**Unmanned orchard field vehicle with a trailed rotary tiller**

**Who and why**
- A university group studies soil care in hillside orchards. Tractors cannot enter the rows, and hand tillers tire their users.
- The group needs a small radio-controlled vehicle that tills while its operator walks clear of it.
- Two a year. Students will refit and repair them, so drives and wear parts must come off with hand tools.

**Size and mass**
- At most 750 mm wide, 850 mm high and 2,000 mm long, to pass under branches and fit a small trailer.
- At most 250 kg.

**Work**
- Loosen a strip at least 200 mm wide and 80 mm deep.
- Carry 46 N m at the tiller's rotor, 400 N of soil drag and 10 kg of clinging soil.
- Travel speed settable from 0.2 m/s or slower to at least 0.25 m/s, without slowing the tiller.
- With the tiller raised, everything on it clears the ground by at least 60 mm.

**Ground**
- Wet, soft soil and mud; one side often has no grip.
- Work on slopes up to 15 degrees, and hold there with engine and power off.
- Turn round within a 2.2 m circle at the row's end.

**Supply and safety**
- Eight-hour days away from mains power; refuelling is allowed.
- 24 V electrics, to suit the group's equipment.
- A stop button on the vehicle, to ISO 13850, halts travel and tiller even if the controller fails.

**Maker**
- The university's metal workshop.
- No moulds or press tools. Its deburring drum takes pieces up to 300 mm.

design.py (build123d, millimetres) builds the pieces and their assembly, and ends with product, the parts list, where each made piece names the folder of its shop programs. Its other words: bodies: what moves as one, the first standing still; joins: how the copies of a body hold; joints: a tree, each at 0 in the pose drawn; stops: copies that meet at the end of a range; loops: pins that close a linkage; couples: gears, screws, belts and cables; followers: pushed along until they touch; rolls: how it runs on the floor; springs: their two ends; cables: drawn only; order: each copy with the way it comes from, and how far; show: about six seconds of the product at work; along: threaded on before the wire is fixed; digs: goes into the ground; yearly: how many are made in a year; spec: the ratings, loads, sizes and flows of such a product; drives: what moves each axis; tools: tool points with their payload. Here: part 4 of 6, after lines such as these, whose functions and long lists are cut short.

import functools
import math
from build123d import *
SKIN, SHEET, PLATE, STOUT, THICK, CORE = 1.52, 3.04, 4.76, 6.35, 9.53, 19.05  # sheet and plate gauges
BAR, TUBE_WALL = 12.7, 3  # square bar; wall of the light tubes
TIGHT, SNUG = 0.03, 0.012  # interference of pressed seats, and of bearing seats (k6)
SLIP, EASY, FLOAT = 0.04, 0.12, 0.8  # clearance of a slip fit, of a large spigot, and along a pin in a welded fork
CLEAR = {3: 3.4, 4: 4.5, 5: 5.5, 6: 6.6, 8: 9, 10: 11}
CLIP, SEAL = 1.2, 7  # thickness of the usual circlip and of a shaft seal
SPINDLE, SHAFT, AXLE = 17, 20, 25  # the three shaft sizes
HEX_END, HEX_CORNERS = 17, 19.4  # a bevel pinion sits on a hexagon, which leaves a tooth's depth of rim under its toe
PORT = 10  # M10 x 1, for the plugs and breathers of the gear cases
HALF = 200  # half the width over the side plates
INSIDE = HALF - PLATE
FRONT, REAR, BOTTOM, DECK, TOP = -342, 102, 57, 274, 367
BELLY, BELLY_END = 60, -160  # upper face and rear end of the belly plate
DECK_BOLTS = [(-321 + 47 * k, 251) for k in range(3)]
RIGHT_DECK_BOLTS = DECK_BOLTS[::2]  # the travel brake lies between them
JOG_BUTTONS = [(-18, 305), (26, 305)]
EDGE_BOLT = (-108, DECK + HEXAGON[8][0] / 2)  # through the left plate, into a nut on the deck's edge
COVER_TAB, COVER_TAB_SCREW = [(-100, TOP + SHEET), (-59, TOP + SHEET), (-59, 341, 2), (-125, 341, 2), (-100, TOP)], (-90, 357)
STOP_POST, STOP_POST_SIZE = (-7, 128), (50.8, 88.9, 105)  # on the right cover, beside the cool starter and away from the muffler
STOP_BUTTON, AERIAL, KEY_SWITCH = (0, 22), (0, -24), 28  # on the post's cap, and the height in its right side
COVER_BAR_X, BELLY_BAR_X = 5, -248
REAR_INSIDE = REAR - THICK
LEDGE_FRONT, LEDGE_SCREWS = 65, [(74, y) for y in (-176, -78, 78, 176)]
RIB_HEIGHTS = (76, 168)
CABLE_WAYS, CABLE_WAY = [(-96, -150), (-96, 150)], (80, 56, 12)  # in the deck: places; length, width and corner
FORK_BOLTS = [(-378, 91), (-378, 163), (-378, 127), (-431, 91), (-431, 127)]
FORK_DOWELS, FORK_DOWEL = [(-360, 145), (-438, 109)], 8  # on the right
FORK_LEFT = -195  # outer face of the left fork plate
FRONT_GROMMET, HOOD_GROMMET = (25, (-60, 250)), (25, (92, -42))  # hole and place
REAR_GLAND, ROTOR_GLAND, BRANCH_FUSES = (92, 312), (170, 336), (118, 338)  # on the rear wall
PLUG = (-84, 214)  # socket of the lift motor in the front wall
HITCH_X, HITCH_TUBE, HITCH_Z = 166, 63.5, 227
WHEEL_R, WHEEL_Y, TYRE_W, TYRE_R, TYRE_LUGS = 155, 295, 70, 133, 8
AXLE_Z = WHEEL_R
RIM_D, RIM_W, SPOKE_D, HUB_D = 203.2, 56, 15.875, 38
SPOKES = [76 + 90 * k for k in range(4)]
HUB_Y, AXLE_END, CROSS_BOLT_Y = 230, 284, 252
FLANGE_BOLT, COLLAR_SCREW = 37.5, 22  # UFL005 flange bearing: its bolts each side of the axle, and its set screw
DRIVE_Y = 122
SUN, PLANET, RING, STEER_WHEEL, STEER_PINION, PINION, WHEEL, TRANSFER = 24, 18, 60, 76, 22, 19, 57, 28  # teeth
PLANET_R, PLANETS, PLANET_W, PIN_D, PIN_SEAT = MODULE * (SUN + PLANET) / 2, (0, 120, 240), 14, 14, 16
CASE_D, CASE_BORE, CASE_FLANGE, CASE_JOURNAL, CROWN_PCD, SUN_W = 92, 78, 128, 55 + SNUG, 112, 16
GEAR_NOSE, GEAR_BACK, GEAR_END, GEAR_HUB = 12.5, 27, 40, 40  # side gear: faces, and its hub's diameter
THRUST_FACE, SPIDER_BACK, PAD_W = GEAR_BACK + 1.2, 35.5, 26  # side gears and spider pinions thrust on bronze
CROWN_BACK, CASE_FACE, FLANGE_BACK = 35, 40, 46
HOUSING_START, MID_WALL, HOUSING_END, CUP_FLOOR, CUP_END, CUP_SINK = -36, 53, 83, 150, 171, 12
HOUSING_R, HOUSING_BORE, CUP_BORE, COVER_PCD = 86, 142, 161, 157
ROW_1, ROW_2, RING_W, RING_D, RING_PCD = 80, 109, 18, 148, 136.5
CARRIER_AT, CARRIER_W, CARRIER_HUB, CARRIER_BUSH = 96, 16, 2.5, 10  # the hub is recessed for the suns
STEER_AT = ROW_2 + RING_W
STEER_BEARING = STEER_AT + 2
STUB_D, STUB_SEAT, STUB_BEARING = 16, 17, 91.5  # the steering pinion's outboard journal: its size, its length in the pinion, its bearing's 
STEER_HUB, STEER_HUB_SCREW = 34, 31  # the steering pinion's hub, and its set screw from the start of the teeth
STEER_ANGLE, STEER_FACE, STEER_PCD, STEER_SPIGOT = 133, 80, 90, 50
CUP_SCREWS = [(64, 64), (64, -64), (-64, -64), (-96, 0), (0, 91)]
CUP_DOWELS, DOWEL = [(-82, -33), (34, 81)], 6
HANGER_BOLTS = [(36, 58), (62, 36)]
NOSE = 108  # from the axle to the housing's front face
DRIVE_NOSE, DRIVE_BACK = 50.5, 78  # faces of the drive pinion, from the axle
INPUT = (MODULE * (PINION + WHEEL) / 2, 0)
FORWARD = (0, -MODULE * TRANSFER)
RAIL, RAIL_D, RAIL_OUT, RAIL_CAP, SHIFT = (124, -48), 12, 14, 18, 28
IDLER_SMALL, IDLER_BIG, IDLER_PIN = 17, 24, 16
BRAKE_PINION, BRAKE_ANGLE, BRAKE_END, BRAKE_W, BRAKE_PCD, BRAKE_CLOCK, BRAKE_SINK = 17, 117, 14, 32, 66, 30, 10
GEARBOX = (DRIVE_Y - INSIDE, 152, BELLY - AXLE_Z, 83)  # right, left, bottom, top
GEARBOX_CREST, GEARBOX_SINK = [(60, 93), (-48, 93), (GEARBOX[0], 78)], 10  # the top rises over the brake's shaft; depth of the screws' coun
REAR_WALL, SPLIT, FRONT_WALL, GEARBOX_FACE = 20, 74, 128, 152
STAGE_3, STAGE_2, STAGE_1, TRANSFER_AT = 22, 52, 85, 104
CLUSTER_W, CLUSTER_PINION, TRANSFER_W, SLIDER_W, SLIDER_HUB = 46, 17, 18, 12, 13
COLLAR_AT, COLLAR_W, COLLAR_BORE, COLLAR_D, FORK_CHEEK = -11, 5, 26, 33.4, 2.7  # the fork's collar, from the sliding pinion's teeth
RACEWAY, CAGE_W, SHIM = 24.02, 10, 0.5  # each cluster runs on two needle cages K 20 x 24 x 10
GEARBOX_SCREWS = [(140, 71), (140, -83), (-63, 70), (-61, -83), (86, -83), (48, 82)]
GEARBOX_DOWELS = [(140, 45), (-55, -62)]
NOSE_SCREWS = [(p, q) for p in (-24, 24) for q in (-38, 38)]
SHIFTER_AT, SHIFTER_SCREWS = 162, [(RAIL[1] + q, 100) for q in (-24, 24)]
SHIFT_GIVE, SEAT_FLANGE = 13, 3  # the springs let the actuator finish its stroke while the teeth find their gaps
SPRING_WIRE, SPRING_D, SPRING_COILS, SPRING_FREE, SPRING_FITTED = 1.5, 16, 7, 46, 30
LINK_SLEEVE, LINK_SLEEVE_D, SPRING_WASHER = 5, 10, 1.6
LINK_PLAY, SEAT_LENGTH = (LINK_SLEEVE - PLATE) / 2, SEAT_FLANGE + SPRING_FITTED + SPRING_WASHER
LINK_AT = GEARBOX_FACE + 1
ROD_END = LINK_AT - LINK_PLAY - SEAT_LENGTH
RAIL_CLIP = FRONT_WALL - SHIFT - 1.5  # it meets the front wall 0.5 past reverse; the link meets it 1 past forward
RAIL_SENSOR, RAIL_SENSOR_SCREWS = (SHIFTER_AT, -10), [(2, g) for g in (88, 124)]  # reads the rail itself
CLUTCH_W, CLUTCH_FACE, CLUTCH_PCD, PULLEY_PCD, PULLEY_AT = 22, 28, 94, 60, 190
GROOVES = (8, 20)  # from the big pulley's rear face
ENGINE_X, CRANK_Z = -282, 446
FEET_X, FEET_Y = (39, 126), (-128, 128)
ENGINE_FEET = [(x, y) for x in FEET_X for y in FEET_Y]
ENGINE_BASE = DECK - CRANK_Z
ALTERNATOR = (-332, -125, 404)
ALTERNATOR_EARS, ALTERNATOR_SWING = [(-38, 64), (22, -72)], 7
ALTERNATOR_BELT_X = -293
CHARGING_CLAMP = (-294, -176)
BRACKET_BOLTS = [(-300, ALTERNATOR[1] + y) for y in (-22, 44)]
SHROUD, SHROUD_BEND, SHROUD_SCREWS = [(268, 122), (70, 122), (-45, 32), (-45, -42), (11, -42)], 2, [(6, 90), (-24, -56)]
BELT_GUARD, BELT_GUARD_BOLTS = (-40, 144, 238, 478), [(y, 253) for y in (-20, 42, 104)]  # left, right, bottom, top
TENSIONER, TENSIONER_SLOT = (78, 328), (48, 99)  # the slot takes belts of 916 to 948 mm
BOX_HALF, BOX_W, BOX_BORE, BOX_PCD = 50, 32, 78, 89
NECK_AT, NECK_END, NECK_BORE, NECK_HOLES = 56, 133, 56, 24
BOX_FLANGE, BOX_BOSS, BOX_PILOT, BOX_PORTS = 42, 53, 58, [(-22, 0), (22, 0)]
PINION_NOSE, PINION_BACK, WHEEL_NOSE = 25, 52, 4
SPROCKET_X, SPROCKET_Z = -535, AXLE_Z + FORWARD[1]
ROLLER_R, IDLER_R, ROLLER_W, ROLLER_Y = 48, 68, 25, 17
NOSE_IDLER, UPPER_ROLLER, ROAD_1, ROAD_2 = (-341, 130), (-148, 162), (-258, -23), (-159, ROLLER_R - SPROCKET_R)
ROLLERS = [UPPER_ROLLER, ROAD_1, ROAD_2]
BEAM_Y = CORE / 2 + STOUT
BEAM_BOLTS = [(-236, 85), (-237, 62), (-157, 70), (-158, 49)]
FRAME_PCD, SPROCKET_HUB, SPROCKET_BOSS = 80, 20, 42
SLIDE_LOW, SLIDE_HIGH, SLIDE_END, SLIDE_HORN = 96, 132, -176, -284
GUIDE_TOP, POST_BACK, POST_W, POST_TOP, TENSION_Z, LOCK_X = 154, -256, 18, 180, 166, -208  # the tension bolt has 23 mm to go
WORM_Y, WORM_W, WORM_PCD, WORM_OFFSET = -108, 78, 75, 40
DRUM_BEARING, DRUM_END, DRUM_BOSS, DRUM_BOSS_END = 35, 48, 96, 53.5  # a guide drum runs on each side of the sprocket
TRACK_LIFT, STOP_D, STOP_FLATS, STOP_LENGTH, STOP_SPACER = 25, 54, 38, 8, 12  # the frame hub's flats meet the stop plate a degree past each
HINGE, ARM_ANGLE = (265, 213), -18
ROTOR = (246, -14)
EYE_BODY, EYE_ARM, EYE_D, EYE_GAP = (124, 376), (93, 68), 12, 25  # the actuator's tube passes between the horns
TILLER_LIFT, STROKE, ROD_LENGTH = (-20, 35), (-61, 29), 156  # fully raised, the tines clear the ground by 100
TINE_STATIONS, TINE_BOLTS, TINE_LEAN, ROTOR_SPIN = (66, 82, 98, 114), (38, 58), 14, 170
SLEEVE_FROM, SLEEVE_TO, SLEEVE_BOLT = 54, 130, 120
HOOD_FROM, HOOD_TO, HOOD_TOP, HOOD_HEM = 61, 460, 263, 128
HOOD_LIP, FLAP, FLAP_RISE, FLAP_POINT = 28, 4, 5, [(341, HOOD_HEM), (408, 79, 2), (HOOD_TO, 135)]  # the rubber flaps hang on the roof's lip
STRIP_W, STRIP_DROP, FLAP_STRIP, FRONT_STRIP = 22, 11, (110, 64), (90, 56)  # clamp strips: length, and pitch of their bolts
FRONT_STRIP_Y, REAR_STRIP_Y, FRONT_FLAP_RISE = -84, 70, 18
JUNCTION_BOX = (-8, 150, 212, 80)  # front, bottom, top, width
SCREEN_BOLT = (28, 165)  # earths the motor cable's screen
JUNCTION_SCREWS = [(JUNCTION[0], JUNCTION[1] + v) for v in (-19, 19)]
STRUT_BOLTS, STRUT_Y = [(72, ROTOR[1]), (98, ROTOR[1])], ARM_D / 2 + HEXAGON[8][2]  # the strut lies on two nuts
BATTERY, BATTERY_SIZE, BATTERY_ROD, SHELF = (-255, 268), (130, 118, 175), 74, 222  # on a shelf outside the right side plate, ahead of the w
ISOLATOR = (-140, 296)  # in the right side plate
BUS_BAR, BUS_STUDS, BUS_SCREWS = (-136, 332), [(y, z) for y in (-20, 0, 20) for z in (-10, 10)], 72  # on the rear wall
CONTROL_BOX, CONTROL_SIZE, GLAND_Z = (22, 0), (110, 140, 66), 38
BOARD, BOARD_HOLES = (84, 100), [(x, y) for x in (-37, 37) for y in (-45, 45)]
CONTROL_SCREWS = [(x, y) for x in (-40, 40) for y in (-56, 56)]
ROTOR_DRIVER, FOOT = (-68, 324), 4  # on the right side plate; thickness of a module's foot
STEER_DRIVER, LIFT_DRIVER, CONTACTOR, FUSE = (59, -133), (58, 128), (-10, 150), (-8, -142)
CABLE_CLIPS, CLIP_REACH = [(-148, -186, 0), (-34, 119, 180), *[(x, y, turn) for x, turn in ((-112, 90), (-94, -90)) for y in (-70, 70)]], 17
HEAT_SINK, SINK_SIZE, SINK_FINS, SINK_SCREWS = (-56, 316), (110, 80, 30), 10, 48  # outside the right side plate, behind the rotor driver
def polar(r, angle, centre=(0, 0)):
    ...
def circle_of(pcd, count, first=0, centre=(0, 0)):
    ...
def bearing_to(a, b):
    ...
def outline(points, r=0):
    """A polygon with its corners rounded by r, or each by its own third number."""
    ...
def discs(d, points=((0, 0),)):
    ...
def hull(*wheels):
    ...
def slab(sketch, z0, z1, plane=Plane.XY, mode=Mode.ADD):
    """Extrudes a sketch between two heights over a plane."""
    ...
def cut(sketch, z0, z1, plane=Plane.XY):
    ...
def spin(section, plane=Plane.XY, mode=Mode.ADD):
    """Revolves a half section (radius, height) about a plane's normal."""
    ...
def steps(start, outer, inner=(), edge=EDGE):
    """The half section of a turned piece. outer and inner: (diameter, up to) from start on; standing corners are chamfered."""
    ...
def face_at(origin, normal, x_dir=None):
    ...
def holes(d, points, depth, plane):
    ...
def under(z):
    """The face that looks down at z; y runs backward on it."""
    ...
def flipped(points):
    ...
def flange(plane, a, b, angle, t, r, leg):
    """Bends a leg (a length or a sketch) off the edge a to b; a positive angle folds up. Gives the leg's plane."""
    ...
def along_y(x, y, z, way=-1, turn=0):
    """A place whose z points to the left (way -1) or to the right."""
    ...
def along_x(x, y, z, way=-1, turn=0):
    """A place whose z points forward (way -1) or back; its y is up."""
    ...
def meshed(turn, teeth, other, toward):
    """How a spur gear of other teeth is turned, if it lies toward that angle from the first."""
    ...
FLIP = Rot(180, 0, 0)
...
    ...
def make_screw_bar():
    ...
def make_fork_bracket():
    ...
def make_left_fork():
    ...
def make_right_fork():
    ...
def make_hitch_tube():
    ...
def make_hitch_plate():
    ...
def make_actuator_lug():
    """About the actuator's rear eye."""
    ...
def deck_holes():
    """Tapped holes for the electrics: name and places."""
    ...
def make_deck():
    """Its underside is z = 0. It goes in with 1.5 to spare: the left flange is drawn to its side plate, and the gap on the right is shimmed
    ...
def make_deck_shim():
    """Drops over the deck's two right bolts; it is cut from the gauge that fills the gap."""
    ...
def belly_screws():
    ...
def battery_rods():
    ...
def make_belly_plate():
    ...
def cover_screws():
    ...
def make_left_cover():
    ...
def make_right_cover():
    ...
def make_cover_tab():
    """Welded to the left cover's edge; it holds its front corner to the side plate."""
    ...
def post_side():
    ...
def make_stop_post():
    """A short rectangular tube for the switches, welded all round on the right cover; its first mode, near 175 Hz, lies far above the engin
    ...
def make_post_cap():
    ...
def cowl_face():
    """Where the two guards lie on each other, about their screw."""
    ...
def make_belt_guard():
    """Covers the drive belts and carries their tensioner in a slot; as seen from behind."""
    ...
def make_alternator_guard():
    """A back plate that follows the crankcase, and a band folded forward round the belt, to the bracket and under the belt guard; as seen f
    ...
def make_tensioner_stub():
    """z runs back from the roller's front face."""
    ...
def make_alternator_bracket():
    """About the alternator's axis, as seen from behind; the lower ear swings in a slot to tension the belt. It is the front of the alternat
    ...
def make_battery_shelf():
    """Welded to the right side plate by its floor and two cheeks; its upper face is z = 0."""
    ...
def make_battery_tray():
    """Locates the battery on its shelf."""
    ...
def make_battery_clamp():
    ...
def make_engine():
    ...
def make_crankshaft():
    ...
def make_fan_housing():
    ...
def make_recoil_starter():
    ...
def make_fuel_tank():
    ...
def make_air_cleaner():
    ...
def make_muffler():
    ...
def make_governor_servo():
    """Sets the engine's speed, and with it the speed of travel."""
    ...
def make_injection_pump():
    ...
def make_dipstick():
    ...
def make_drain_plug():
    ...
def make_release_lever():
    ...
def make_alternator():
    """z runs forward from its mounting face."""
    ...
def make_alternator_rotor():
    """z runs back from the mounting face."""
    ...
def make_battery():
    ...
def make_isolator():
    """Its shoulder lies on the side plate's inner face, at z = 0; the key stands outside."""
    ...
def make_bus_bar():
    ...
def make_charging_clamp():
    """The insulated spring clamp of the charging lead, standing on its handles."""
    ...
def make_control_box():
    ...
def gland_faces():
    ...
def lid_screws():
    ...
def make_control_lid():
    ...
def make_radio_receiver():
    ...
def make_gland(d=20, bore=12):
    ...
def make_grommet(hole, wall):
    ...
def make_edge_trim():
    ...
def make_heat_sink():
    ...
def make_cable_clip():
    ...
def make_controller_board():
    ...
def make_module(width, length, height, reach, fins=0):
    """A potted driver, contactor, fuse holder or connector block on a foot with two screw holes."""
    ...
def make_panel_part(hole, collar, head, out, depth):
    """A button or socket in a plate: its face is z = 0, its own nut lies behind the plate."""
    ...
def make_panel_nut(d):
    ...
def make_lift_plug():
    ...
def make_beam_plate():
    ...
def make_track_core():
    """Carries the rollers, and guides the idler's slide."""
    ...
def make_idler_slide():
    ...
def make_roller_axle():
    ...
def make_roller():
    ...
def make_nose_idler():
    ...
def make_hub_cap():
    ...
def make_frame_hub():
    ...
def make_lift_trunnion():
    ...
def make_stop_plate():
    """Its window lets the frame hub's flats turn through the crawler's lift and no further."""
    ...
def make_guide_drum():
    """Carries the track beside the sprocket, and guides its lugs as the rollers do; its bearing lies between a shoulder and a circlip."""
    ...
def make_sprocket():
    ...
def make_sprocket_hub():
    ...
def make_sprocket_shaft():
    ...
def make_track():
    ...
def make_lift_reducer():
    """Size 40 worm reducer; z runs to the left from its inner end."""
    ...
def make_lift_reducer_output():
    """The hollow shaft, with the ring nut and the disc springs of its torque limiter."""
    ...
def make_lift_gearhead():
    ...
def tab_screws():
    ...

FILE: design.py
def make_junction_housing():
    """A strut from the arm's right side that folds over the junction of the rotor motor's cable; its near face is z = 0."""
    front, low, high, width = JUNCTION_BOX
    t, r = SHEET, 3
    corner, rear, roof_from = high - t - r, HOOD_FROM - t - r, front + 16
    shape = [(56, ROTOR[1] - 14, 6), (114, ROTOR[1] - 14, 6), (104, 42), (28, low - 8, 8), (28, low), (rear, low), (rear, corner - 8), (rear - 5, corner - 8), (rear - 5, corner), (roof_from, corner),
             (front, corner - 20), (front, low), (-42, 122, 6), (56, 46, 10)]
    base = Plane.XY.offset(-t)
    span, half = width - 2 * (t + r), (rear - 5 - roof_from) / 2
    with BuildPart() as part:
        slab(outline(shape), -t, 0)
        roof = flange(base, (rear - 5, corner), (roof_from, corner), -90, t, r, span)
        far = [(-half, 0), (half, 0), (half, corner - low), (-half - 16, corner - low), (-half - 16, 20)]
        flange(roof, (half, span), (-half, span), -90, t, r, outline(far))
        flange(base, (rear, low), (rear, corner - 8), -90, t, r, 24)
        cut(discs(CLEAR[8], STRUT_BOLTS), -t, 0)
        cut(discs(CLEAR[6], [SCREEN_BOLT]), -t, 0)
        holes(CLEAR[5], [(v, STRUT_Y - y) for y, v in tab_screws()], t, face_at((HOOD_FROM, 0, 0), (1, 0, 0)))
        holes(CLEAR[4], flipped(JUNCTION_SCREWS), t, under(-width))
    return part.part


def make_actuator():
    """x runs along its tube from the rear eye, y up toward the motor."""
    with BuildPart() as part:
        slab(hull((0, 0, 15), (26, 0, 15)), 0.5 - EYE_GAP, EYE_GAP - 0.5)
        slab(hull((0, 0, 29), (68, 0, 31)), 24, 68, Plane.YZ)  # gear case
        spin(steps(68, [(54, 86), (48, 196), (48, 40, 204)]), Plane.YZ)
        spin(steps(68, [(58, 74), (53, 150), (55, 158), (55, 44, 164)]), Plane.YZ.shift_origin((0, 68, 0)))
        spin(steps(4, [(10, 14), (14, 24)]), Plane.YZ.shift_origin((0, 90, 0)))  # plug
        cut(discs(25.2), ACTUATOR_LENGTH + STROKE[0] - ROD_LENGTH, 204, Plane.YZ)
        cut(discs(EYE_D), -EYE_GAP, EYE_GAP)
    return part.part


def make_actuator_rod():
    """About its eye."""
    with BuildPart() as part:
        spin(steps(-ROD_LENGTH, [(25, 0)]), Plane.YZ)
        slab(discs(28), 0.5 - EYE_GAP, EYE_GAP - 0.5)
        cut(discs(EYE_D), -EYE_GAP, EYE_GAP)
    return part.part


# ================================================================ places
LEFT_SIDE = lambda y: along_y(0, y, 0)  # a plate drawn as seen from the left, its far face at y
DIFF = along_y(0, DRIVE_Y, AXLE_Z)
DIFF_RIGHT = DIFF * FLIP
GEARS = along_x(-NOSE, DRIVE_Y, AXLE_Z)
OUTPUT_SHAFT, INPUT_SHAFT, FORWARD_SHAFT = GEARS, GEARS * Pos(*INPUT) * Rot(0, 0, TURN_INPUT), GEARS * Pos(*FORWARD) * Rot(0, 0, TURN_FORWARD)
STEER_SHAFT = DIFF * Pos(*STEER) * Rot(0, 0, TURN_STEER)
BRAKE_SHAFT = GEARS * Pos(*BRAKE) * Rot(0, 0, TURN_BRAKE)
TRACK_PINION = FORWARD_SHAFT * Pos(0, 0, TRACK_APEX) * FLIP
SHIFTER = GEARS * Pos(SHIFTER_AT, RAIL[1])
TRACK = along_y(SPROCKET_X, 0, SPROCKET_Z)
TRACK_BOX = along_y(SPROCKET_X, DRIVE_Y, SPROCKET_Z, turn=-90)
SPROCKET_SHAFT = along_y(SPROCKET_X, DRIVE_Y, SPROCKET_Z, turn=TURN_SPROCKET)
ENGINE = Pos(ENGINE_X, 0, CRANK_Z)
CRANK = along_x(ENGINE_X, 0, CRANK_Z)
ARM = along_y(HINGE[0], 0, HINGE[1], turn=ARM_ANGLE)
ROTOR_BOX = ARM * Pos(*ROTOR)
ROTOR_SHAFT = ROTOR_BOX * Rot(0, 0, ROTOR_SPIN)
UP = face_at((0, 0, 0), (0, 1, 0)).location  # z across the arm or up a box's neck
BACK = face_at((0, 0, 0), (1, 0, 0), (0, 0, -1)).location  # z along the arm, x to the right
UPRIGHT_SHAFT = ROTOR_BOX * face_at((0, 0, 0), (0, 1, 0), (0, 0, 1)).location * Rot(0, 0, TURN_UPRIGHT)
HOOD = ARM * Pos(0, HOOD_TOP - SKIN) * UP
ACTUATOR = along_y(EYE_BODY[0], 0, EYE_BODY[1], turn=bearing_to(EYE_BODY, ROD_EYE))
WHEELS = [along_y(0, 0, AXLE_Z), along_y(0, 0, AXLE_Z, 1)]
SIDES = [Pos(), FLIP]
BOXES = [TRACK_BOX, ROTOR_BOX]
TWINS = [TRACK * Pos(*p) * side * Pos(0, 0, ROLLER_Y) for p in (*ROLLERS, NOSE_IDLER) for side in SIDES]
TENSION_ROLLER = along_x(TENSIONER_X, *TENSIONER, 1)
ROLLER_SEATS = [*TWINS, TENSION_ROLLER]
TINES = [(ROTOR_SHAFT * Rot(0, 0, -90 * k), way, station, way * (1, -1)[k % 2]) for way in (1, -1) for k, station in enumerate(TINE_STATIONS)]
PLANET_SEATS = [DIFF * Pos(*polar(PLANET_R, a), z) * Rot(0, 0, meshed(0, SUN, PLANET, a)) for z in (CARRIER_AT - 0.3 - PLANET_W, CARRIER_AT + CARRIER_W + 0.3) for a in PLANETS]


def at(place, points, z, flip=False):
    """A place at each point, z over the given one."""
    return [place * Pos(*p, z) * (FLIP if flip else Pos()) for p in points]


def stations(place, zs):
    return [place * Pos(0, 0, z) for z in zs]


def on_deck(points, height):
    return at(Pos(), points, DECK + height)


def cross_bolt_places(places, station):
    """Head and nut of a bolt through a hub."""
    return [[p * face_at((way * HUB_D / 2, 0, station), (way, 0, 0)).location for p in places] for way in (1, -1)]


# Bearings: number, and where each stands
BEARING_PLACES = {
    "Case bearing": (6911, [DIFF_RIGHT * Pos(0, 0, -HOUSING_START), DIFF * Pos(0, 0, MID_WALL)]),
    "Ring bearing": (6205, stations(DIFF, [STEER_BEARING])),
    "Left shaft bearing": (6005, stations(DIFF, [CUP_FLOOR])),
    "Pinion bearing": (6304, stations(GEARS, [DRIVE_BACK - NOSE])),
    "Gearbox bearing": (6204, at(GEARS, [INPUT], REAR_WALL - 14) + at(GEARS, [(0, 0), FORWARD], FRONT_WALL)),
    "Input bearing": (6203, at(GEARS, [INPUT], FRONT_WALL)),
    "Brake bearing": (6203, stations(GEARS * Pos(*BRAKE), [REAR_WALL - 12, FRONT_WALL])),
    "Neck bearing": (6204, [box * UP * Pos(0, 0, PINION_BACK) for box in BOXES]),
    "Box bearing": (6005, [box * side * Pos(0, 0, BOX_W) for box in BOXES for side in SIDES]),
    "Frame bearing": (6005, [TRACK * side * Pos(0, 0, SPROCKET_HUB + CLIP) for side in SIDES]),
    "Drum bearing": (6911, [TRACK * side * Pos(0, 0, DRUM_BEARING) for side in SIDES]),
    "Roller bearing": (6203, [p * Pos(0, 0, 3) for p in ROLLER_SEATS]),
}


def inner_rings(name):
    number, places = BEARING_PLACES[name]
    return copies(make_inner_ring(number), places)


def outer_rings(name):
    number, places = BEARING_PLACES[name]
    return copies(make_outer_ring(number), places)


def copies(piece, places):
    return [place * piece for place in places]


def keys(d, place, seat):
    return place * Pos(0, 0, seat[0]) * make_key(d, seat[1])


if __name__ == "__main__":
    axle_head, axle_nut = cross_bolt_places(WHEELS, CROSS_BOLT_Y)
    sleeve_head, sleeve_nut = cross_bolt_places([ROTOR_SHAFT * side for side in SIDES], SLEEVE_BOLT)
    forks = [LEFT_SIDE(FORK_LEFT), LEFT_SIDE(FORK_RIGHT + STOUT) * FLIP]
    clusters = [GEARS * Pos(*INPUT, STAGE_3) * Rot(0, 0, TURN_B), GEARS * Pos(0, 0, STAGE_2) * Rot(0, 0, TURN_A)]
    idler = GEARS * Pos(*REVERSE, STAGE_1) * Rot(0, 0, TURN_REVERSE)
    spring_end = ROD_END + 2 * SEAT_LENGTH + LINK_SLEEVE
    spring_seats = [SHIFTER * Pos(0, 0, ROD_END), SHIFTER * Pos(0, 0, spring_end) * FLIP]
    post = Pos(*STOP_POST, TOP + SHEET)
    post_cap = post * Pos(0, 0, STOP_POST_SIZE[2])
    isolator = along_y(ISOLATOR[0], INSIDE, ISOLATOR[1], 1)
    rear_wall = along_x(REAR_INSIDE, 0, 0, 1)
    fork = GEARS * Pos(*RAIL, STAGE_1 + COLLAR_AT) * Rot(0, 0, bearing_to(RAIL, INPUT))
    lift_drive = Pos(SPROCKET_X + WORM_OFFSET, WORM_Y - WORM_W / 2, SPROCKET_Z + 74)
    neck_top = ROTOR_BOX * UP * Pos(0, 0, NECK_END)
    control = Pos(*CONTROL_BOX, DECK)
    strut = ARM * Pos(0, 0, -STRUT_Y)
    hood_front = ARM * Pos(HOOD_FROM, 0) * BACK
    rear_flap = ARM * Pos(HOOD_TO, HOOD_EAVE) * BACK
    strips = [ARM * Pos(u, STRIP_V) * side * Pos(0, 0, HOOD_HALF + FLAP) for side in SIDES for u in SIDE_STRIPS] + at(rear_flap, [(way * REAR_STRIP_Y, -STRIP_DROP) for way in (-1, 1)], FLAP)
    front_strip = hood_front * Pos(FRONT_STRIP_Y, STRIP_V, -FLAP) * FLIP
    flap_bolts = [p for strip in strips for p in at(strip, circle_of(FLAP_STRIP[1], 2), SKIN)] + at(front_strip, circle_of(FRONT_STRIP[1], 2), SKIN)
    eyes = [along_y(x, 0, z) for x, z in (EYE_BODY, ROD_EYE)]
    cover_bars = [Pos(COVER_BAR_X, way * (INSIDE - BAR / 2), TOP - BAR) for way in (-1, 1)] + [Pos(REAR_INSIDE - BAR / 2, 0, TOP - BAR) * Rot(0, 0, 90)]
    deck_nuts = at(LEFT_SIDE(PLATE - INSIDE), DECK_BOLTS, 0, True) + at(LEFT_SIDE(INSIDE - SKIN - PLATE), RIGHT_DECK_BOLTS, 0)
    cover_holes = circle_of(BOX_PCD, 4, 45)
    assembly = Compound(children=[
        # Body
        LEFT_SIDE(-INSIDE) * make_left_plate(),  # Left plate-1
        LEFT_SIDE(HALF) * make_right_plate(),  # Right plate-1
        along_x(FRONT, 0, 0, 1) * make_front_wall(),  # Front wall-1
        rear_wall * make_rear_wall(),  # Rear wall-1
        Pos(0, 0, DECK - PLATE - THICK) * make_deck_ledge(),  # Deck ledge-1
        *copies(make_corner_rib(), stations(Pos(FRONT + PLATE, INSIDE), RIB_HEIGHTS)),  # Corner rib
        DIFF * Pos(0, 0, CUP_END) * make_hanger(),  # Hanger-1
        *copies(make_screw_bar(), [Pos(BELLY_BAR_X, BAR / 2 - INSIDE, BELLY), *cover_bars]),  # Screw bar
        *copies(make_fork_bracket(), [LEFT_SIDE(FORK_LEFT + STOUT + THICK), LEFT_SIDE(FORK_RIGHT)]),  # Fork bracket
        along_x(REAR, 0, HITCH_Z, 1) * make_hitch_tube(),  # Hitch tube-1
        along_x(HITCH_X, 0, 0, 1) * make_hitch_plate(),  # Hitch plate-1
        *copies(make_actuator_lug(), stations(eyes[0], [EYE_GAP, -EYE_GAP - STOUT])),  # Actuator lug
        Pos(0, 0, DECK - PLATE) * make_deck(),  # Deck-1
        Pos(ENGINE_X + FEET_X[0], 0, DECK - PLATE - CORE) * make_front_bearer(),  # Front bearer-1
        Pos(ENGINE_X + FEET_X[1], 0, DECK - PLATE - CORE) * make_rear_bearer(),  # Rear bearer-1
        *copies(make_nut(10), deck_nuts),  # Weld nut
        *copies(make_nut(8), at(Pos(), BRACKET_BOLTS, DECK - PLATE, True)),  # Bracket nut
        *copies(make_button_screw(6, 12), on_deck(LEDGE_SCREWS, 0)),  # Ledge screw
        LEFT_SIDE(-HALF) * make_bolt_strip(),  # Bolt strip-1
        *copies(make_hex_bolt(10, 20), at(LEFT_SIDE(-HALF), DECK_BOLTS, SKIN) + at(LEFT_SIDE(HALF), RIGHT_DECK_BOLTS, 0, True)),  # Deck bolt
        LEFT_SIDE(INSIDE) * make_deck_shim(),  # Deck shim-1
        LEFT_SIDE(-HALF) * Pos(*EDGE_BOLT) * make_hex_bolt(8, 12),  # Edge bolt-1
        LEFT_SIDE(-INSIDE) * Pos(*EDGE_BOLT) * FLIP * make_nut(8),  # Edge nut-1
        along_x(FRONT - SHEET, 0, 0, 1) * make_belt_hatch(),  # Belt hatch-1
        *copies(make_hex_bolt(5, 10), at(along_x(FRONT, 0, 0, 1), HATCH_SCREWS, -SHEET, True)),  # Hatch bolt
        Pos(0, 0, BELLY - SHEET) * make_belly_plate(),  # Belly plate-1
        *copies(make_button_screw(6, 12), at(Pos(), belly_screws(), BELLY - SHEET, True)),  # Belly screw
        Pos(0, 0, TOP + SHEET) * FLIP * make_left_cover(),  # Left cover-1
        Pos(0, 0, TOP) * make_right_cover(),  # Right cover-1
        LEFT_SIDE(-HALF) * make_cover_tab(),  # Cover tab-1
        LEFT_SIDE(-HALF) * Pos(*COVER_TAB_SCREW, SKIN) * make_button_screw(5, 8),  # Cover tab screw-1
        *copies(make_button_screw(6, 12), at(Pos(), cover_screws(), TOP + SHEET)),  # Cover screw
        post * make_stop_post(),  # Stop post-1
        post_cap * make_post_cap(),  # Post cap-1
        # Steering differential
        DIFF * make_bevel_housing(),  # Bevel housing-1
        DIFF * make_planet_housing(),  # Planet housing-1
        DIFF_RIGHT * make_axle_cover(),  # Axle cover-1
        *copies(make_cap_screw(6, 30), at(DIFF_RIGHT, circle_of(COVER_PCD, 6, 30), 18 - HOUSING_START)),  # Axle cover screw
        *copies(make_cap_screw(8, 90), at(DIFF, CUP_SCREWS, CUP_END - CUP_SINK)),  # Housing screw
        *copies(make_dowel(DOWEL, 20), at(DIFF, CUP_DOWELS, HOUSING_END - 10) + at(GEARS, GEARBOX_DOWELS, SPLIT - 10)),  # Dowel
        *copies(make_hex_bolt(8, 16), at(DIFF, HANGER_BOLTS, CUP_END + STOUT)),  # Hanger bolt
        DIFF * make_differential_case(),  # Differential case-1
        DIFF * make_sun_flange(),  # Sun flange-1
        DIFF * make_crown_gear(),  # Crown gear-1
        *copies(make_cap_screw(8, 20), at(DIFF, circle_of(CROWN_PCD, 6), FLANGE_BACK)),  # Crown screw
        DIFF * Rot(0, 90, 0) * make_cross_pin(),  # Cross pin-1
        *copies(make_spider_pinion(), [DIFF * face_at((0, 0, 0), (way, 0, 0)).location for way in (1, -1)]),  # Spider pinion
        *copies(make_spider_pad(), [DIFF, DIFF * Rot(0, 0, 180)]),  # Spider pad
        *copies(make_sleeve_part(GEAR_HUB + 0.1, 58, 1), [p * Pos(0, 0, THRUST_FACE - 1) for p in (DIFF, DIFF_RIGHT)]),  # Side gear washer
        *copies(make_side_gear(), [DIFF, DIFF_RIGHT]),  # Side gear
        DIFF * make_left_shaft(),  # Left shaft-1
        DIFF_RIGHT * make_right_shaft(),  # Right shaft-1
        *[keys(AXLE, place, GEAR_KEY) for place in (DIFF, DIFF_RIGHT)],  # Side gear key
        *copies(make_sun_key(), [DIFF * Rot(0, 0, a) * Pos(0, 0, SUN_KEY[0]) for a in SUN_KEYS]),  # Sun key
        *copies(make_circlip(AXLE), stations(DIFF, LEFT_CLIPS) + stations(DIFF_RIGHT, RIGHT_CLIPS)),  # Axle clip
        *copies(make_ring_gear(), stations(DIFF, [ROW_1, ROW_2])),  # Ring gear
        *copies(make_cap_screw(5, 30), at(DIFF, circle_of(RING_PCD, 8), ROW_1 + RING_W) + at(DIFF, circle_of(RING_PCD, 8), ROW_2, True)),  # Ring screw
        *copies(make_dowel(DOWEL, 20), at(DIFF, RING_DOWELS, ROW_1 - 10) + at(DIFF, RING_DOWELS, STEER_AT - 10)),  # Ring dowel
        DIFF * Pos(0, 0, CARRIER_AT) * make_carrier(),  # Carrier-1
        DIFF * Pos(0, 0, CARRIER_AT + CARRIER_HUB) * make_sleeve_part(AXLE + 0.1, 28 + TIGHT, CARRIER_BUSH),  # Carrier bush-1
        *copies(make_planet_pin(), at(DIFF, [polar(PLANET_R, a) for a in PLANETS], CARRIER_AT + CARRIER_W / 2)),  # Planet pin
        *copies(make_planet(), PLANET_SEATS),  # Planet
        *copies(make_sleeve_part(PIN_D + 0.07, 19.95, 13), [p * Pos(0, 0, 0.5) for p in PLANET_SEATS]),  # Needle bearing
        *copies(make_sleeve_part(PIN_D + 0.1, 26, 1), [p * Pos(0, 0, -1.15 if k < 3 else PLANET_W + 0.15) for k, p in enumerate(PLANET_SEATS)]),  # Thrust washer
        *copies(make_circlip(PIN_D), [p * Pos(0, 0, -2.2 if k < 3 else PLANET_W + 1.2) for k, p in enumerate(PLANET_SEATS)]),  # Planet clip
        DIFF * Pos(0, 0, ROW_2) * make_sun(),  # Sun-1
        DIFF * Pos(0, 0, STEER_AT) * make_steering_gear(),  # Steering gear-1
        DIFF * Pos(0, 0, STEER_BEARING + 15.05) * make_bore_clip(52),  # Bore clip-1
        STEER_SHAFT * Pos(0, 0, STEER_AT) * make_steering_pinion(),  # Steering pinion-1
        STEER_SHAFT * Pos(0, 0, STEER_AT - STUB_SEAT) * make_pinion_stub(),  # Pinion stub-1
        STEER_SHAFT * face_at((0, SHAFT / 2 + 8, STEER_AT + STEER_HUB_SCREW), (0, 1, 0)).location * make_set_screw(6, 8),  # Pinion set screw-1
        DIFF * Pos(*STEER, STUB_BEARING) * make_sleeve_part(STUB_D + 0.06, 22 + TIGHT, 16),  # Stub bearing-1
        DIFF * Pos(*STEER, CUP_END) * make_steering_motor(),  # Steering motor-1
        STEER_SHAFT * Pos(0, 0, CUP_END) * make_steering_motor_shaft(),  # Steering motor shaft-1
        *copies(make_cap_screw(6, 20), at(DIFF, circle_of(STEER_PCD, 4, 45, STEER), CUP_END + 8)),  # Motor screw
        *inner_rings("Case bearing"),  # Case bearing inner
        *outer_rings("Case bearing"),  # Case bearing outer
        *inner_rings("Ring bearing"),  # Ring bearing inner
        *outer_rings("Ring bearing"),  # Ring bearing outer
        *inner_rings("Left shaft bearing"),  # Left shaft bearing inner
        *outer_rings("Left shaft bearing"),  # Left shaft bearing outer
        *copies(make_seal(AXLE, 40), [DIFF * Pos(0, 0, CUP_END - SEAL), DIFF_RIGHT * Pos(0, 0, INSIDE - DRIVE_Y - SEAL - 1)]),  # Axle seal
        *copies(make_breather(), [DIFF * BEVEL_PORTS[0].location, DIFF * PLANET_PORTS[0].location, GEARS * GEARBOX_PORTS[0].location]),  # Breather

        *copies(make_set_screw(PORT, 8), [DIFF * BEVEL_PORTS[1].location, DIFF * PLANET_PORTS[1].location, GEARS * GEARBOX_PORTS[1].location]),  # Case plug
        # Wheels
        *copies(make_flange_bearing(), [along_y(0, -HALF, AXLE_Z), along_y(0, HALF, AXLE_Z, 1) * Rot(0, 0, 180)]),  # Flange bearing
        *copies(make_flange_bearing_ring(), [p * Pos(0, 0, HALF) for p in WHEELS]),  # Flange bearing ring
        *copies(make_set_screw(5, 5), [p * face_at(((AXLE - SLIP) / 2 + 5, 0, HALF + COLLAR_SCREW), (1, 0, 0)).location for p in WHEELS]),  # Collar screw
        *copies(make_hex_bolt(8, 25), [p for w in WHEELS for p in at(w, circle_of(2 * FLANGE_BOLT, 2), HALF + 8)]),  # Bearing bolt
        *copies(make_nut(8, True), at(WHEELS[0], circle_of(2 * FLANGE_BOLT, 2), INSIDE, True)),  # Bearing nut
        *copies(make_wheel_hub(), WHEELS),  # Wheel hub
        *copies(make_spoke(), [w * face_at((0, 0, WHEEL_Y), (*polar(1, a), 0), (0, 0, 1)).location for w in WHEELS for a in SPOKES]),  # Spoke
        *copies(make_rim(), [w * Pos(0, 0, WHEEL_Y) for w in WHEELS]),  # Rim
        *copies(make_tyre(), stations(WHEELS[0], [WHEEL_Y, -WHEEL_Y])),  # Tyre
        *copies(make_hex_bolt(8, 50), axle_head + sleeve_head),  # Cross bolt
        *copies(make_nut(8, True), axle_nut + sleeve_nut),  # Cross nut
        # Gearbox
        GEARS * make_gearbox_rear(),  # Gearbox rear-1
        GEARS * make_gearbox_front(),  # Gearbox front-1
        GEARS * Pos(0, 0, DRIVE_BACK + 15 - NOSE) * make_pinion_spacer(),  # Pinion spacer-1
        *copies(make_cap_screw(8, 25), at(GEARS, NOSE_SCREWS, REAR_WALL - 9)),  # Nose screw
        *copies(make_cap_screw(8, 80), at(GEARS, GEARBOX_SCREWS, GEARBOX_FACE - GEARBOX_SINK)),  # Gearbox screw
        *copies(make_hex_bolt(8, 16), at(LEFT_SIDE(HALF), gearbox_bolts(), 0, True)),  # Gearbox bolt
        OUTPUT_SHAFT * make_output_shaft(),  # Output shaft-1
        OUTPUT_SHAFT * Pos(0, 0, -NOSE) * make_drive_pinion(),  # Drive pinion-1
        OUTPUT_SHAFT * make_output_gear(),  # Output gear-1
        *copies(make_circlip(HEX_END), [OUTPUT_SHAFT * Pos(0, 0, DRIVE_NOSE - NOSE - 1)] + [p * Pos(0, 0, PINION_NOSE - 1) for p in (TRACK_PINION, UPRIGHT_SHAFT)]),  # Pinion clip
        keys(SHAFT, OUTPUT_SHAFT, TRANSFER_KEY),  # Output key-1
        keys(SHAFT, OUTPUT_SHAFT, OUTPUT_KEYS[0]),  # Output gear key-1
        *copies(make_circlip(SHAFT), stations(OUTPUT_SHAFT, OUTPUT_CLIPS)),  # Output clip
        *copies(make_cluster_gear(), clusters),  # Cluster gear
        *copies(make_cluster_wheel(), [p * Pos(0, 0, CLUSTER_W - SLIDER_W) for p in clusters]),  # Cluster wheel
        *copies(make_sleeve_part(SHAFT + 0.08, 23.96, CAGE_W), [q for p in clusters for q in stations(p, [0.5, CLUSTER_W - CAGE_W - 0.5])]),  # Cluster bearing
        *copies(make_sleeve_part(SHAFT + 0.1, 28, SHIM), [INPUT_SHAFT * Pos(0, 0, REAR_WALL + CLIP), OUTPUT_SHAFT * Pos(0, 0, OUTPUT_CLIPS[0] - SHIM)]),  # Cluster shim
        *copies(make_transfer_gear(), [p * Pos(0, 0, TRANSFER_AT) for p in (OUTPUT_SHAFT, FORWARD_SHAFT)]),  # Transfer gear
        INPUT_SHAFT * make_input_shaft(),  # Input shaft-1
        *[keys(SPINDLE, INPUT_SHAFT, seat) for seat in INPUT_KEYS],  # Input key
        INPUT_SHAFT * Pos(0, 0, REAR_WALL) * make_circlip(SHAFT),  # Cluster clip-1
        *copies(make_circlip(SPINDLE), stations(INPUT_SHAFT, INPUT_CLIPS)),  # Input clip
        INPUT_SHAFT * Pos(0, 0, STAGE_1) * make_sliding_pinion(),  # Sliding pinion-1
        INPUT_SHAFT * Pos(0, 0, STAGE_1 + COLLAR_AT) * make_shift_collar(),  # Shift collar-1
        BRAKE_SHAFT * make_brake_shaft(),  # Brake shaft-1
        keys(BRAKE_END, BRAKE_SHAFT, BRAKE_KEY),  # Brake key-1
        GEARS * Pos(*BRAKE, GEARBOX_FACE) * make_brake(),  # Brake-1
        BRAKE_SHAFT * Pos(0, 0, GEARBOX_FACE) * make_brake_disc(),  # Brake disc-1
        *copies(make_cap_screw(4, 30), at(GEARS, BRAKE_SCREWS, GEARBOX_FACE + BRAKE_W - BRAKE_SINK)),  # Brake screw
        idler * make_reverse_idler(),  # Reverse idler-1
        idler * Pos(0, 0, SHIFT) * make_idler_wheel(),  # Idler wheel-1
        idler * Pos(0, 0, 1) * make_sleeve_part(IDLER_PIN + 0.1, 18 + TIGHT, 40),  # Idler bush-1
        GEARS * Pos(*REVERSE, STAGE_1) * make_idler_pin(),  # Idler pin-1
        GEARS * Pos(*RAIL) * make_shift_rail(),  # Shift rail-1
        GEARS * Pos(*RAIL, RAIL_CLIP) * make_circlip(RAIL_D),  # Rail clip-1
        GEARS * Pos(*RAIL) * FLIP * make_rail_cap(),  # Rail cap-1
        GEARS * Pos(*RAIL, GEARBOX_FACE - SEAL) * make_seal(RAIL_D, 22),  # Rail seal-1
        fork * make_shift_fork(),  # Shift fork-1
        fork * face_at((-RAIL_D / 2 - 7.98, 0, COLLAR_W / 2), (-1, 0, 0)).location * make_set_screw(6, 8),  # Fork set screw-1
        GEARS * Pos(*RAIL, LINK_AT) * make_shift_link(),  # Shift link-1
        SHIFTER * Pos(0, 0, ROD_END) * make_shift_actuator(),  # Shift actuator-1
        SHIFTER * Pos(0, 0, ROD_END) * make_shift_actuator_rod(),  # Shift actuator rod-1
        GEARS * Pos(*RAIL, LINK_AT + PLATE) * make_sunk_screw(5, 12),  # Link screw-1
        *copies(make_spring_seat(), spring_seats),  # Spring seat
        SHIFTER * Pos(0, 0, LINK_AT - LINK_PLAY) * make_sleeve_part(5.3, LINK_SLEEVE_D, LINK_SLEEVE),  # Link sleeve-1
        *copies(make_sleeve_part(8.4, 16, SPRING_WASHER), [p * Pos(0, 0, SEAT_FLANGE + SPRING_FITTED) for p in spring_seats]),  # Seat washer
        *copies(make_shift_spring(), [p * Pos(0, 0, SEAT_FLANGE) for p in spring_seats]),  # Shift spring
        SHIFTER * Pos(0, 0, spring_end) * make_cap_screw(5, 90),  # Seat screw-1
        GEARS * Pos(*RAIL_SENSOR) * make_rail_sensor(),  # Rail sensor-1
        GEARS * Pos(*RAIL_SENSOR, LINK_AT) * make_rail_sensor_rod(),  # Rail sensor rod-1
        GEARS * Pos(*RAIL_SENSOR, LINK_AT + PLATE) * make_cap_screw(4, 12),  # Sensor rod screw-1
        *copies(make_cap_screw(4, 10), at(GEARS * face_at((GEARBOX[1], 0, 0), (1, 0, 0)).location, SHIFTER_SCREWS + RAIL_SENSOR_SCREWS, FOOT)),  # Shifter screw
        FORWARD_SHAFT * make_forward_shaft(),  # Forward shaft-1
        keys(SHAFT, FORWARD_SHAFT, TRANSFER_KEY),  # Forward key-1
        *copies(make_circlip(SHAFT), stations(FORWARD_SHAFT, FORWARD_CLIPS)),  # Forward clip
        *inner_rings("Pinion bearing"),  # Pinion bearing inner
        *outer_rings("Pinion bearing"),  # Pinion bearing outer
        *inner_rings("Gearbox bearing"),  # Gearbox bearing inner
        *outer_rings("Gearbox bearing"),  # Gearbox bearing outer
        *inner_rings("Input bearing"),  # Input bearing inner
        *outer_rings("Input bearing"),  # Input bearing outer
        *inner_rings("Brake bearing"),  # Brake bearing inner
        *outer_rings("Brake bearing"),  # Brake bearing outer
        *copies(make_seal(SPINDLE, 30), at(GEARS, [INPUT, BRAKE], GEARBOX_FACE - SEAL)),  # Gearbox seal
        GEARS * Pos(*FORWARD, GEARBOX_FACE - SEAL) * make_seal(AXLE, 35),  # Forward seal-1
        GEARS * SENSOR_FACE.location * make_speed_sensor(),  # Speed sensor-1
        GEARS * Pos(*INPUT, GEARBOX_FACE) * make_clutch(),  # Clutch-1
        INPUT_SHAFT * Pos(0, 0, GEARBOX_FACE) * make_clutch_rotor(),  # Clutch rotor-1
        INPUT_SHAFT * Pos(0, 0, GEARBOX_FACE) * make_clutch_armature(),  # Clutch armature-1
        *copies(make_cap_screw(5, 16), at(GEARS, circle_of(CLUTCH_PCD, 3, 60, INPUT), GEARBOX_FACE + 5)),  # Clutch screw
        INPUT_SHAFT * Pos(0, 0, PULLEY_AT) * make_gearbox_pulley(),  # Gearbox pulley-1
        *copies(make_cap_screw(6, 16), at(INPUT_SHAFT, circle_of(PULLEY_PCD, 3, 60), PULLEY_AT + 9)),  # Pulley screw
        # Engine
        ENGINE * make_engine(),  # Engine-1
        CRANK * make_crankshaft(),  # Crankshaft-1
        ENGINE * make_fan_housing(),  # Fan housing-1
        ENGINE * make_recoil_starter(),  # Recoil starter-1
        ENGINE * make_fuel_tank(),  # Fuel tank-1
        ENGINE * make_air_cleaner(),  # Air cleaner-1
        ENGINE * make_muffler(),  # Muffler-1
        ENGINE * make_governor_servo(),  # Governor servo-1
        ENGINE * make_injection_pump(),  # Injection pump-1
        ENGINE * make_dipstick(),  # Dipstick-1
        ENGINE * make_drain_plug(),  # Drain plug-1
        ENGINE * make_release_lever(),  # Release lever-1
        *copies(make_hex_bolt(10, 30), at(ENGINE, ENGINE_FEET, ENGINE_BASE + 14)),  # Engine bolt
        CRANK * make_engine_pulley(),  # Engine pulley-1
        CRANK * Pos(0, 0, CRANK_END + 1) * make_sleeve_part(8.4, 32, 6),  # Crank washer-1
        CRANK * Pos(0, 0, CRANK_END + 7) * make_hex_bolt(8, 25),  # Crank bolt-1
        *copies(make_drive_belt(), [along_x(-NOSE - PULLEY_AT - z, 0, CRANK_Z) for z in GROOVES]),  # Drive belt
        along_x(FRONT - PLATE, 0, 0, 1) * make_belt_guard(),  # Belt guard-1
        *copies(make_hex_bolt(6, 16), at(along_x(FRONT, 0, 0, 1), BELT_GUARD_BOLTS, -PLATE, True)),  # Guard bolt
        *copies(make_nut(6), at(along_x(FRONT, 0, 0, 1), BELT_GUARD_BOLTS, PLATE)),  # Guard nut
        TENSION_ROLLER * make_tensioner_stub(),  # Tensioner stub-1
        along_x(FRONT - PLATE, *TENSIONER) * make_sleeve_part(10.5, 20, 2),  # Tensioner washer-1
        along_x(FRONT - PLATE - 2, *TENSIONER) * make_hex_bolt(10, 20),  # Tensioner bolt-1
        along_x(*ALTERNATOR, 1) * make_alternator_bracket(),  # Alternator bracket-1
        *copies(make_hex_bolt(8, 20), on_deck(BRACKET_BOLTS, STOUT)),  # Bracket bolt
        along_x(*ALTERNATOR) * make_alternator(),  # Alternator-1
        along_x(*ALTERNATOR, 1) * make_alternator_rotor(),  # Alternator rotor-1
        *copies(make_hex_bolt(8, 20), at(along_x(*ALTERNATOR, 1), ALTERNATOR_EARS, STOUT)),  # Alternator bolt
        along_x(ALTERNATOR_BELT_X, 0, CRANK_Z) * make_alternator_belt(),  # Alternator belt-1
        along_x(ENGINE_X, *ALTERNATOR[1:], 1) * make_alternator_guard(),  # Alternator guard-1
        *copies(make_button_screw(5, 8), at(along_x(*ALTERNATOR, 1), SHROUD_SCREWS, STOUT + SKIN)),  # Alternator guard screw
        cowl_face() * Pos(0, 0, PLATE) * make_button_screw(5, 12),  # Guard top screw-1
        cowl_face() * Pos(0, 0, -SKIN) * FLIP * make_nut(5),  # Guard top nut-1
        # Electrics
        Pos(*BATTERY, SHELF) * make_battery_shelf(),  # Battery shelf-1
        Pos(*BATTERY, SHELF) * make_battery_tray(),  # Battery tray-1
        Pos(*BATTERY, SHELF) * make_battery(),  # Battery-1
        Pos(*BATTERY, SHELF + BATTERY_SIZE[2]) * make_battery_clamp(),  # Battery clamp-1
        *copies(make_rod(6, 200), at(Pos(), battery_rods(), SHELF + 188.5)),  # Battery rod
        *copies(make_nut(6, True), at(Pos(), battery_rods(), SHELF + BATTERY_SIZE[2] + PLATE) + at(Pos(), battery_rods(), SHELF - SHEET, True)),  # Battery nut
        isolator * make_isolator(),  # Isolator-1
        isolator * Pos(0, 0, PLATE) * make_panel_nut(22),  # Isolator nut-1
        rear_wall * Pos(*BUS_BAR) * FLIP * make_bus_bar(),  # Bus bar-1
        *copies(make_cap_screw(4, 10), at(rear_wall, bus_bar_screws(), -FOOT, True)),  # Bus bar screw
        Pos(*CHARGING_CLAMP, DECK) * make_charging_clamp(),  # Charging clamp-1
        control * make_control_box(),  # Control box-1
        control * Pos(0, 0, CONTROL_SIZE[2] - 12) * make_control_lid(),  # Control lid-1
        control * Pos(-26, -36, CONTROL_SIZE[2] - 3) * FLIP * make_radio_receiver(),  # Radio receiver-1
        *copies(make_cap_screw(4, 8), at(control, CONTROL_SCREWS, 3)),  # Control box screw
        *copies(make_cap_screw(3, 20), at(control, lid_screws(), CONTROL_SIZE[2])),  # Lid screw
        control * Pos(0, 0, 11) * make_controller_board(),  # Controller board-1
        *copies(make_cap_screw(3, 8), at(control, BOARD_HOLES, 12.6)),  # Board screw
        *copies(make_gland(), [control * wall.location for wall in gland_faces()]),  # Gland
        Pos(*STEER_DRIVER, DECK) * make_module(62, 70, 28, 42, 5),  # Steering driver-1
        Pos(*LIFT_DRIVER, DECK) * make_module(64, 82, 24, 48, 5),  # Lift driver-1
        LEFT_SIDE(INSIDE) * Pos(*ROTOR_DRIVER) * Rot(0, 0, 90) * make_module(56, 76, 34, 44, 5),  # Rotor driver-1
        LEFT_SIDE(HALF) * Pos(*HEAT_SINK) * FLIP * make_heat_sink(),  # Heat sink-1
        *copies(make_cap_screw(4, 8), at(LEFT_SIDE(HALF), heat_sink_screws(), -FOOT, True)),  # Heat sink screw
        Pos(*CONTACTOR, DECK) * Rot(0, 0, 90) * make_module(36, 32, 50, 22),  # Contactor-1
        Pos(*FUSE, DECK) * make_module(28, 46, 26, 30),  # Main fuse-1
        rear_wall * Pos(*BRANCH_FUSES) * FLIP * Rot(0, 0, 90) * make_module(28, 46, 26, 30),  # Branch fuse-1
        *copies(make_cap_screw(4, 10), at(rear_wall, branch_fuse_screws(), -FOOT, True)),  # Branch fuse screw
        *copies(make_cap_screw(4, 8), on_deck([p for name, points in deck_holes().items() if name != "control" for p in points], FOOT) + at(LEFT_SIDE(INSIDE), rotor_driver_screws(), FOOT)),  # Module screw
        *copies(make_panel_part(12, 18, 10, 4, 24), at(LEFT_SIDE(-HALF), JOG_BUTTONS, 0)),  # Jog button
        post_cap * Pos(*STOP_BUTTON, SHEET) * make_panel_part(22, 30, 40, 20, 34),  # Stop button-1
        post * post_side().location * make_panel_part(22, 30, 20, 10, 34),  # Key switch-1
        post_cap * Pos(*AERIAL, SHEET) * make_panel_part(12, 32, 28, 14, 14),  # Aerial-1
        along_x(FRONT, *FRONT_GROMMET[1], 1) * make_grommet(FRONT_GROMMET[0], PLATE),  # Front grommet-1
        rear_wall * Pos(*REAR_GLAND, THICK) * make_gland(),  # Rear gland-1
        rear_wall * Pos(*ROTOR_GLAND, THICK) * make_gland(25, 18),  # Rotor gland-1
        *copies(make_edge_trim(), on_deck(CABLE_WAYS, -PLATE)),  # Edge trim
        *copies(make_cable_clip(), [Pos(x, y, DECK) * Rot(0, 0, turn) for x, y, turn in CABLE_CLIPS]),  # Cable clip
        along_x(FRONT, *PLUG) * make_lift_plug(),  # Lift plug-1
        *copies(make_panel_nut(12), at(LEFT_SIDE(-INSIDE), JOG_BUTTONS, 0, True)),  # Jog button nut
        post_cap * Pos(*STOP_BUTTON) * FLIP * make_panel_nut(22),  # Stop button nut-1
        post * post_side().location * Pos(0, 0, -TUBE_WALL) * FLIP * make_panel_nut(22),  # Key switch nut-1
        post_cap * Pos(*AERIAL) * FLIP * make_panel_nut(12),  # Aerial nut-1
        along_x(FRONT + PLATE, *PLUG, 1) * make_panel_nut(20),  # Lift plug nut-1
        # Bevel boxes
        *copies(make_bevel_box(), BOXES),  # Bevel box
        *copies(make_box_cover(), [box * side for box in BOXES for side in SIDES]),  # Box cover
        *copies(make_cap_screw(6, 20), [p for side in SIDES for p in at(ROTOR_BOX * side, cover_holes, BOX_FLANGE)]),  # Box screw
        *copies(make_cap_screw(6, 30), at(TRACK_BOX * FLIP, cover_holes, BOX_FLANGE + STOUT)),  # Fork screw
        *copies(make_set_screw(PORT, 8), [p for box in BOXES for p in at(box * BOX_FLOOR.location, BOX_PORTS, 0)]),  # Box plug
        *copies(make_seal(AXLE, 40), [box * side * Pos(0, 0, BOX_BOSS - SEAL) for box in BOXES for side in SIDES]),  # Box seal
        *copies(make_box_neck(), [box * UP for box in BOXES]),  # Box neck
        *copies(make_cap_screw(6, 20), [p for box in BOXES for p in at(box * UP, neck_holes(), NECK_AT + 8)]),  # Neck screw
        TRACK_BOX * UP * Pos(0, 0, NECK_END - 3 - SEAL) * make_seal(AXLE, 35),  # Neck seal-1
        *copies(make_box_pinion(), [TRACK_PINION, UPRIGHT_SHAFT]),  # Box pinion
        *copies(make_box_wheel(), [SPROCKET_SHAFT, ROTOR_SHAFT]),  # Box wheel
        *[keys(AXLE, place, BOX_KEY) for place in (SPROCKET_SHAFT, ROTOR_SHAFT)],  # Box key
        *inner_rings("Neck bearing"),  # Neck bearing inner
        *outer_rings("Neck bearing"),  # Neck bearing outer
        *inner_rings("Box bearing"),  # Box bearing inner
        *outer_rings("Box bearing"),  # Box bearing outer
        # Crawler
        LEFT_SIDE(FORK_LEFT + STOUT) * make_left_fork(),  # Left fork-1
        LEFT_SIDE(FORK_RIGHT + STOUT) * make_right_fork(),  # Right fork-1
        *copies(make_hex_bolt(10, 16), at(forks[0], FORK_BOLTS[:2], 0)),  # Bright fork bolt
        *copies(make_hex_bolt(10, 16), at(forks[0], FORK_BOLTS[2:], 0) + at(forks[1], flipped(FORK_BOLTS), 0)),  # Fork bolt
        *copies(make_dowel(FORK_DOWEL, 16), at(LEFT_SIDE(FORK_RIGHT + STOUT), FORK_DOWELS, 0)),  # Fork dowel
        along_y(SPROCKET_X, DRIVE_Y - BOX_FLANGE - STOP_SPACER, SPROCKET_Z) * make_stop_plate(),  # Stop plate-1
        *copies(make_sleeve_part(6.4, 12, STOP_SPACER), at(TRACK_BOX, cover_holes, BOX_FLANGE)),  # Stop spacer
        *copies(make_cap_screw(6, 40), at(TRACK_BOX, cover_holes, BOX_FLANGE + STOP_SPACER + STOUT)),  # Stop plate screw
        SPROCKET_SHAFT * make_sprocket_shaft(),  # Sprocket shaft-1
        SPROCKET_SHAFT * Pos(0, 0, DRIVE_Y) * make_sprocket(),  # Sprocket-1
        SPROCKET_SHAFT * Pos(0, 0, DRIVE_Y) * make_sprocket_hub(),  # Sprocket hub-1
        keys(AXLE, SPROCKET_SHAFT, SPROCKET_KEY),  # Sprocket key-1
        *copies(make_circlip(AXLE), stations(SPROCKET_SHAFT, SPROCKET_CLIPS)),  # Sprocket clip
        *copies(make_beam_plate(), stations(TRACK, [CORE / 2, -BEAM_Y])),  # Beam plate
        TRACK * Pos(0, 0, -CORE / 2) * make_track_core(),  # Track core-1
        TRACK * Pos(0, 0, -CORE / 2) * make_idler_slide(),  # Idler slide-1
        *copies(make_hex_bolt(8, 45), at(TRACK, BEAM_BOLTS, BEAM_Y)),  # Beam bolt
        *copies(make_nut(8, True), at(TRACK, BEAM_BOLTS, -BEAM_Y, True)),  # Beam nut
        TRACK * Pos(SLIDE_HORN + 60, TENSION_Z) * BACK * make_hex_bolt(10, 60),  # Tension bolt-1
        TRACK * Pos(POST_BACK, TENSION_Z) * BACK * make_nut(10),  # Tension nut-1
        TRACK * Pos(LOCK_X, SLIDE_HIGH - 0.6 + 25) * UP * make_set_screw(8, 25),  # Slide set screw-1
        TRACK * make_lift_trunnion(),  # Lift trunnion-1
        keys(SHAFT, TRACK, TRUNNION_KEY),  # Trunnion key-1
        TRACK * FLIP * make_frame_hub(),  # Frame hub-1
        *copies(make_cap_screw(6, 16), [p for side in SIDES for p in at(TRACK * side, circle_of(FRAME_PCD, 6), BEAM_Y + 10)]),  # Hub screw
        *inner_rings("Frame bearing"),  # Frame bearing inner
        *outer_rings("Frame bearing"),  # Frame bearing outer
        *copies(make_guide_drum(), [TRACK * side for side in SIDES]),  # Guide drum
        *inner_rings("Drum bearing"),  # Drum bearing inner
        *outer_rings("Drum bearing"),  # Drum bearing outer
        *copies(make_circlip(55), [TRACK * side * Pos(0, 0, DRUM_END) for side in SIDES]),  # Drum clip
        *copies(make_bore_clip(80), [TRACK * side * Pos(0, 0, DRUM_END + 0.05) for side in SIDES]),  # Drum bore clip

        *copies(make_roller_axle(), at(TRACK, [*ROLLERS, NOSE_IDLER], 0)),  # Roller axle
        *copies(make_roller(), [*TWINS[:6], TENSION_ROLLER]),  # Roller
        *copies(make_nose_idler(), TWINS[6:]),  # Nose idler
        *inner_rings("Roller bearing"),  # Roller bearing inner
        *outer_rings("Roller bearing"),  # Roller bearing outer
        *copies(make_circlip(17), [p * Pos(0, 0, 15) for p in ROLLER_SEATS]),  # Roller clip
        *copies(make_hub_cap(), ROLLER_SEATS),  # Hub cap
        TRACK * make_track(),  # Track-1
        TRACK * Pos(0, 0, -WORM_Y) * make_lift_reducer(),  # Lift reducer-1
        TRACK * Pos(0, 0, -WORM_Y) * make_lift_reducer_output(),  # Lift reducer output-1
        lift_drive * make_lift_gearhead(),  # Lift gearhead-1
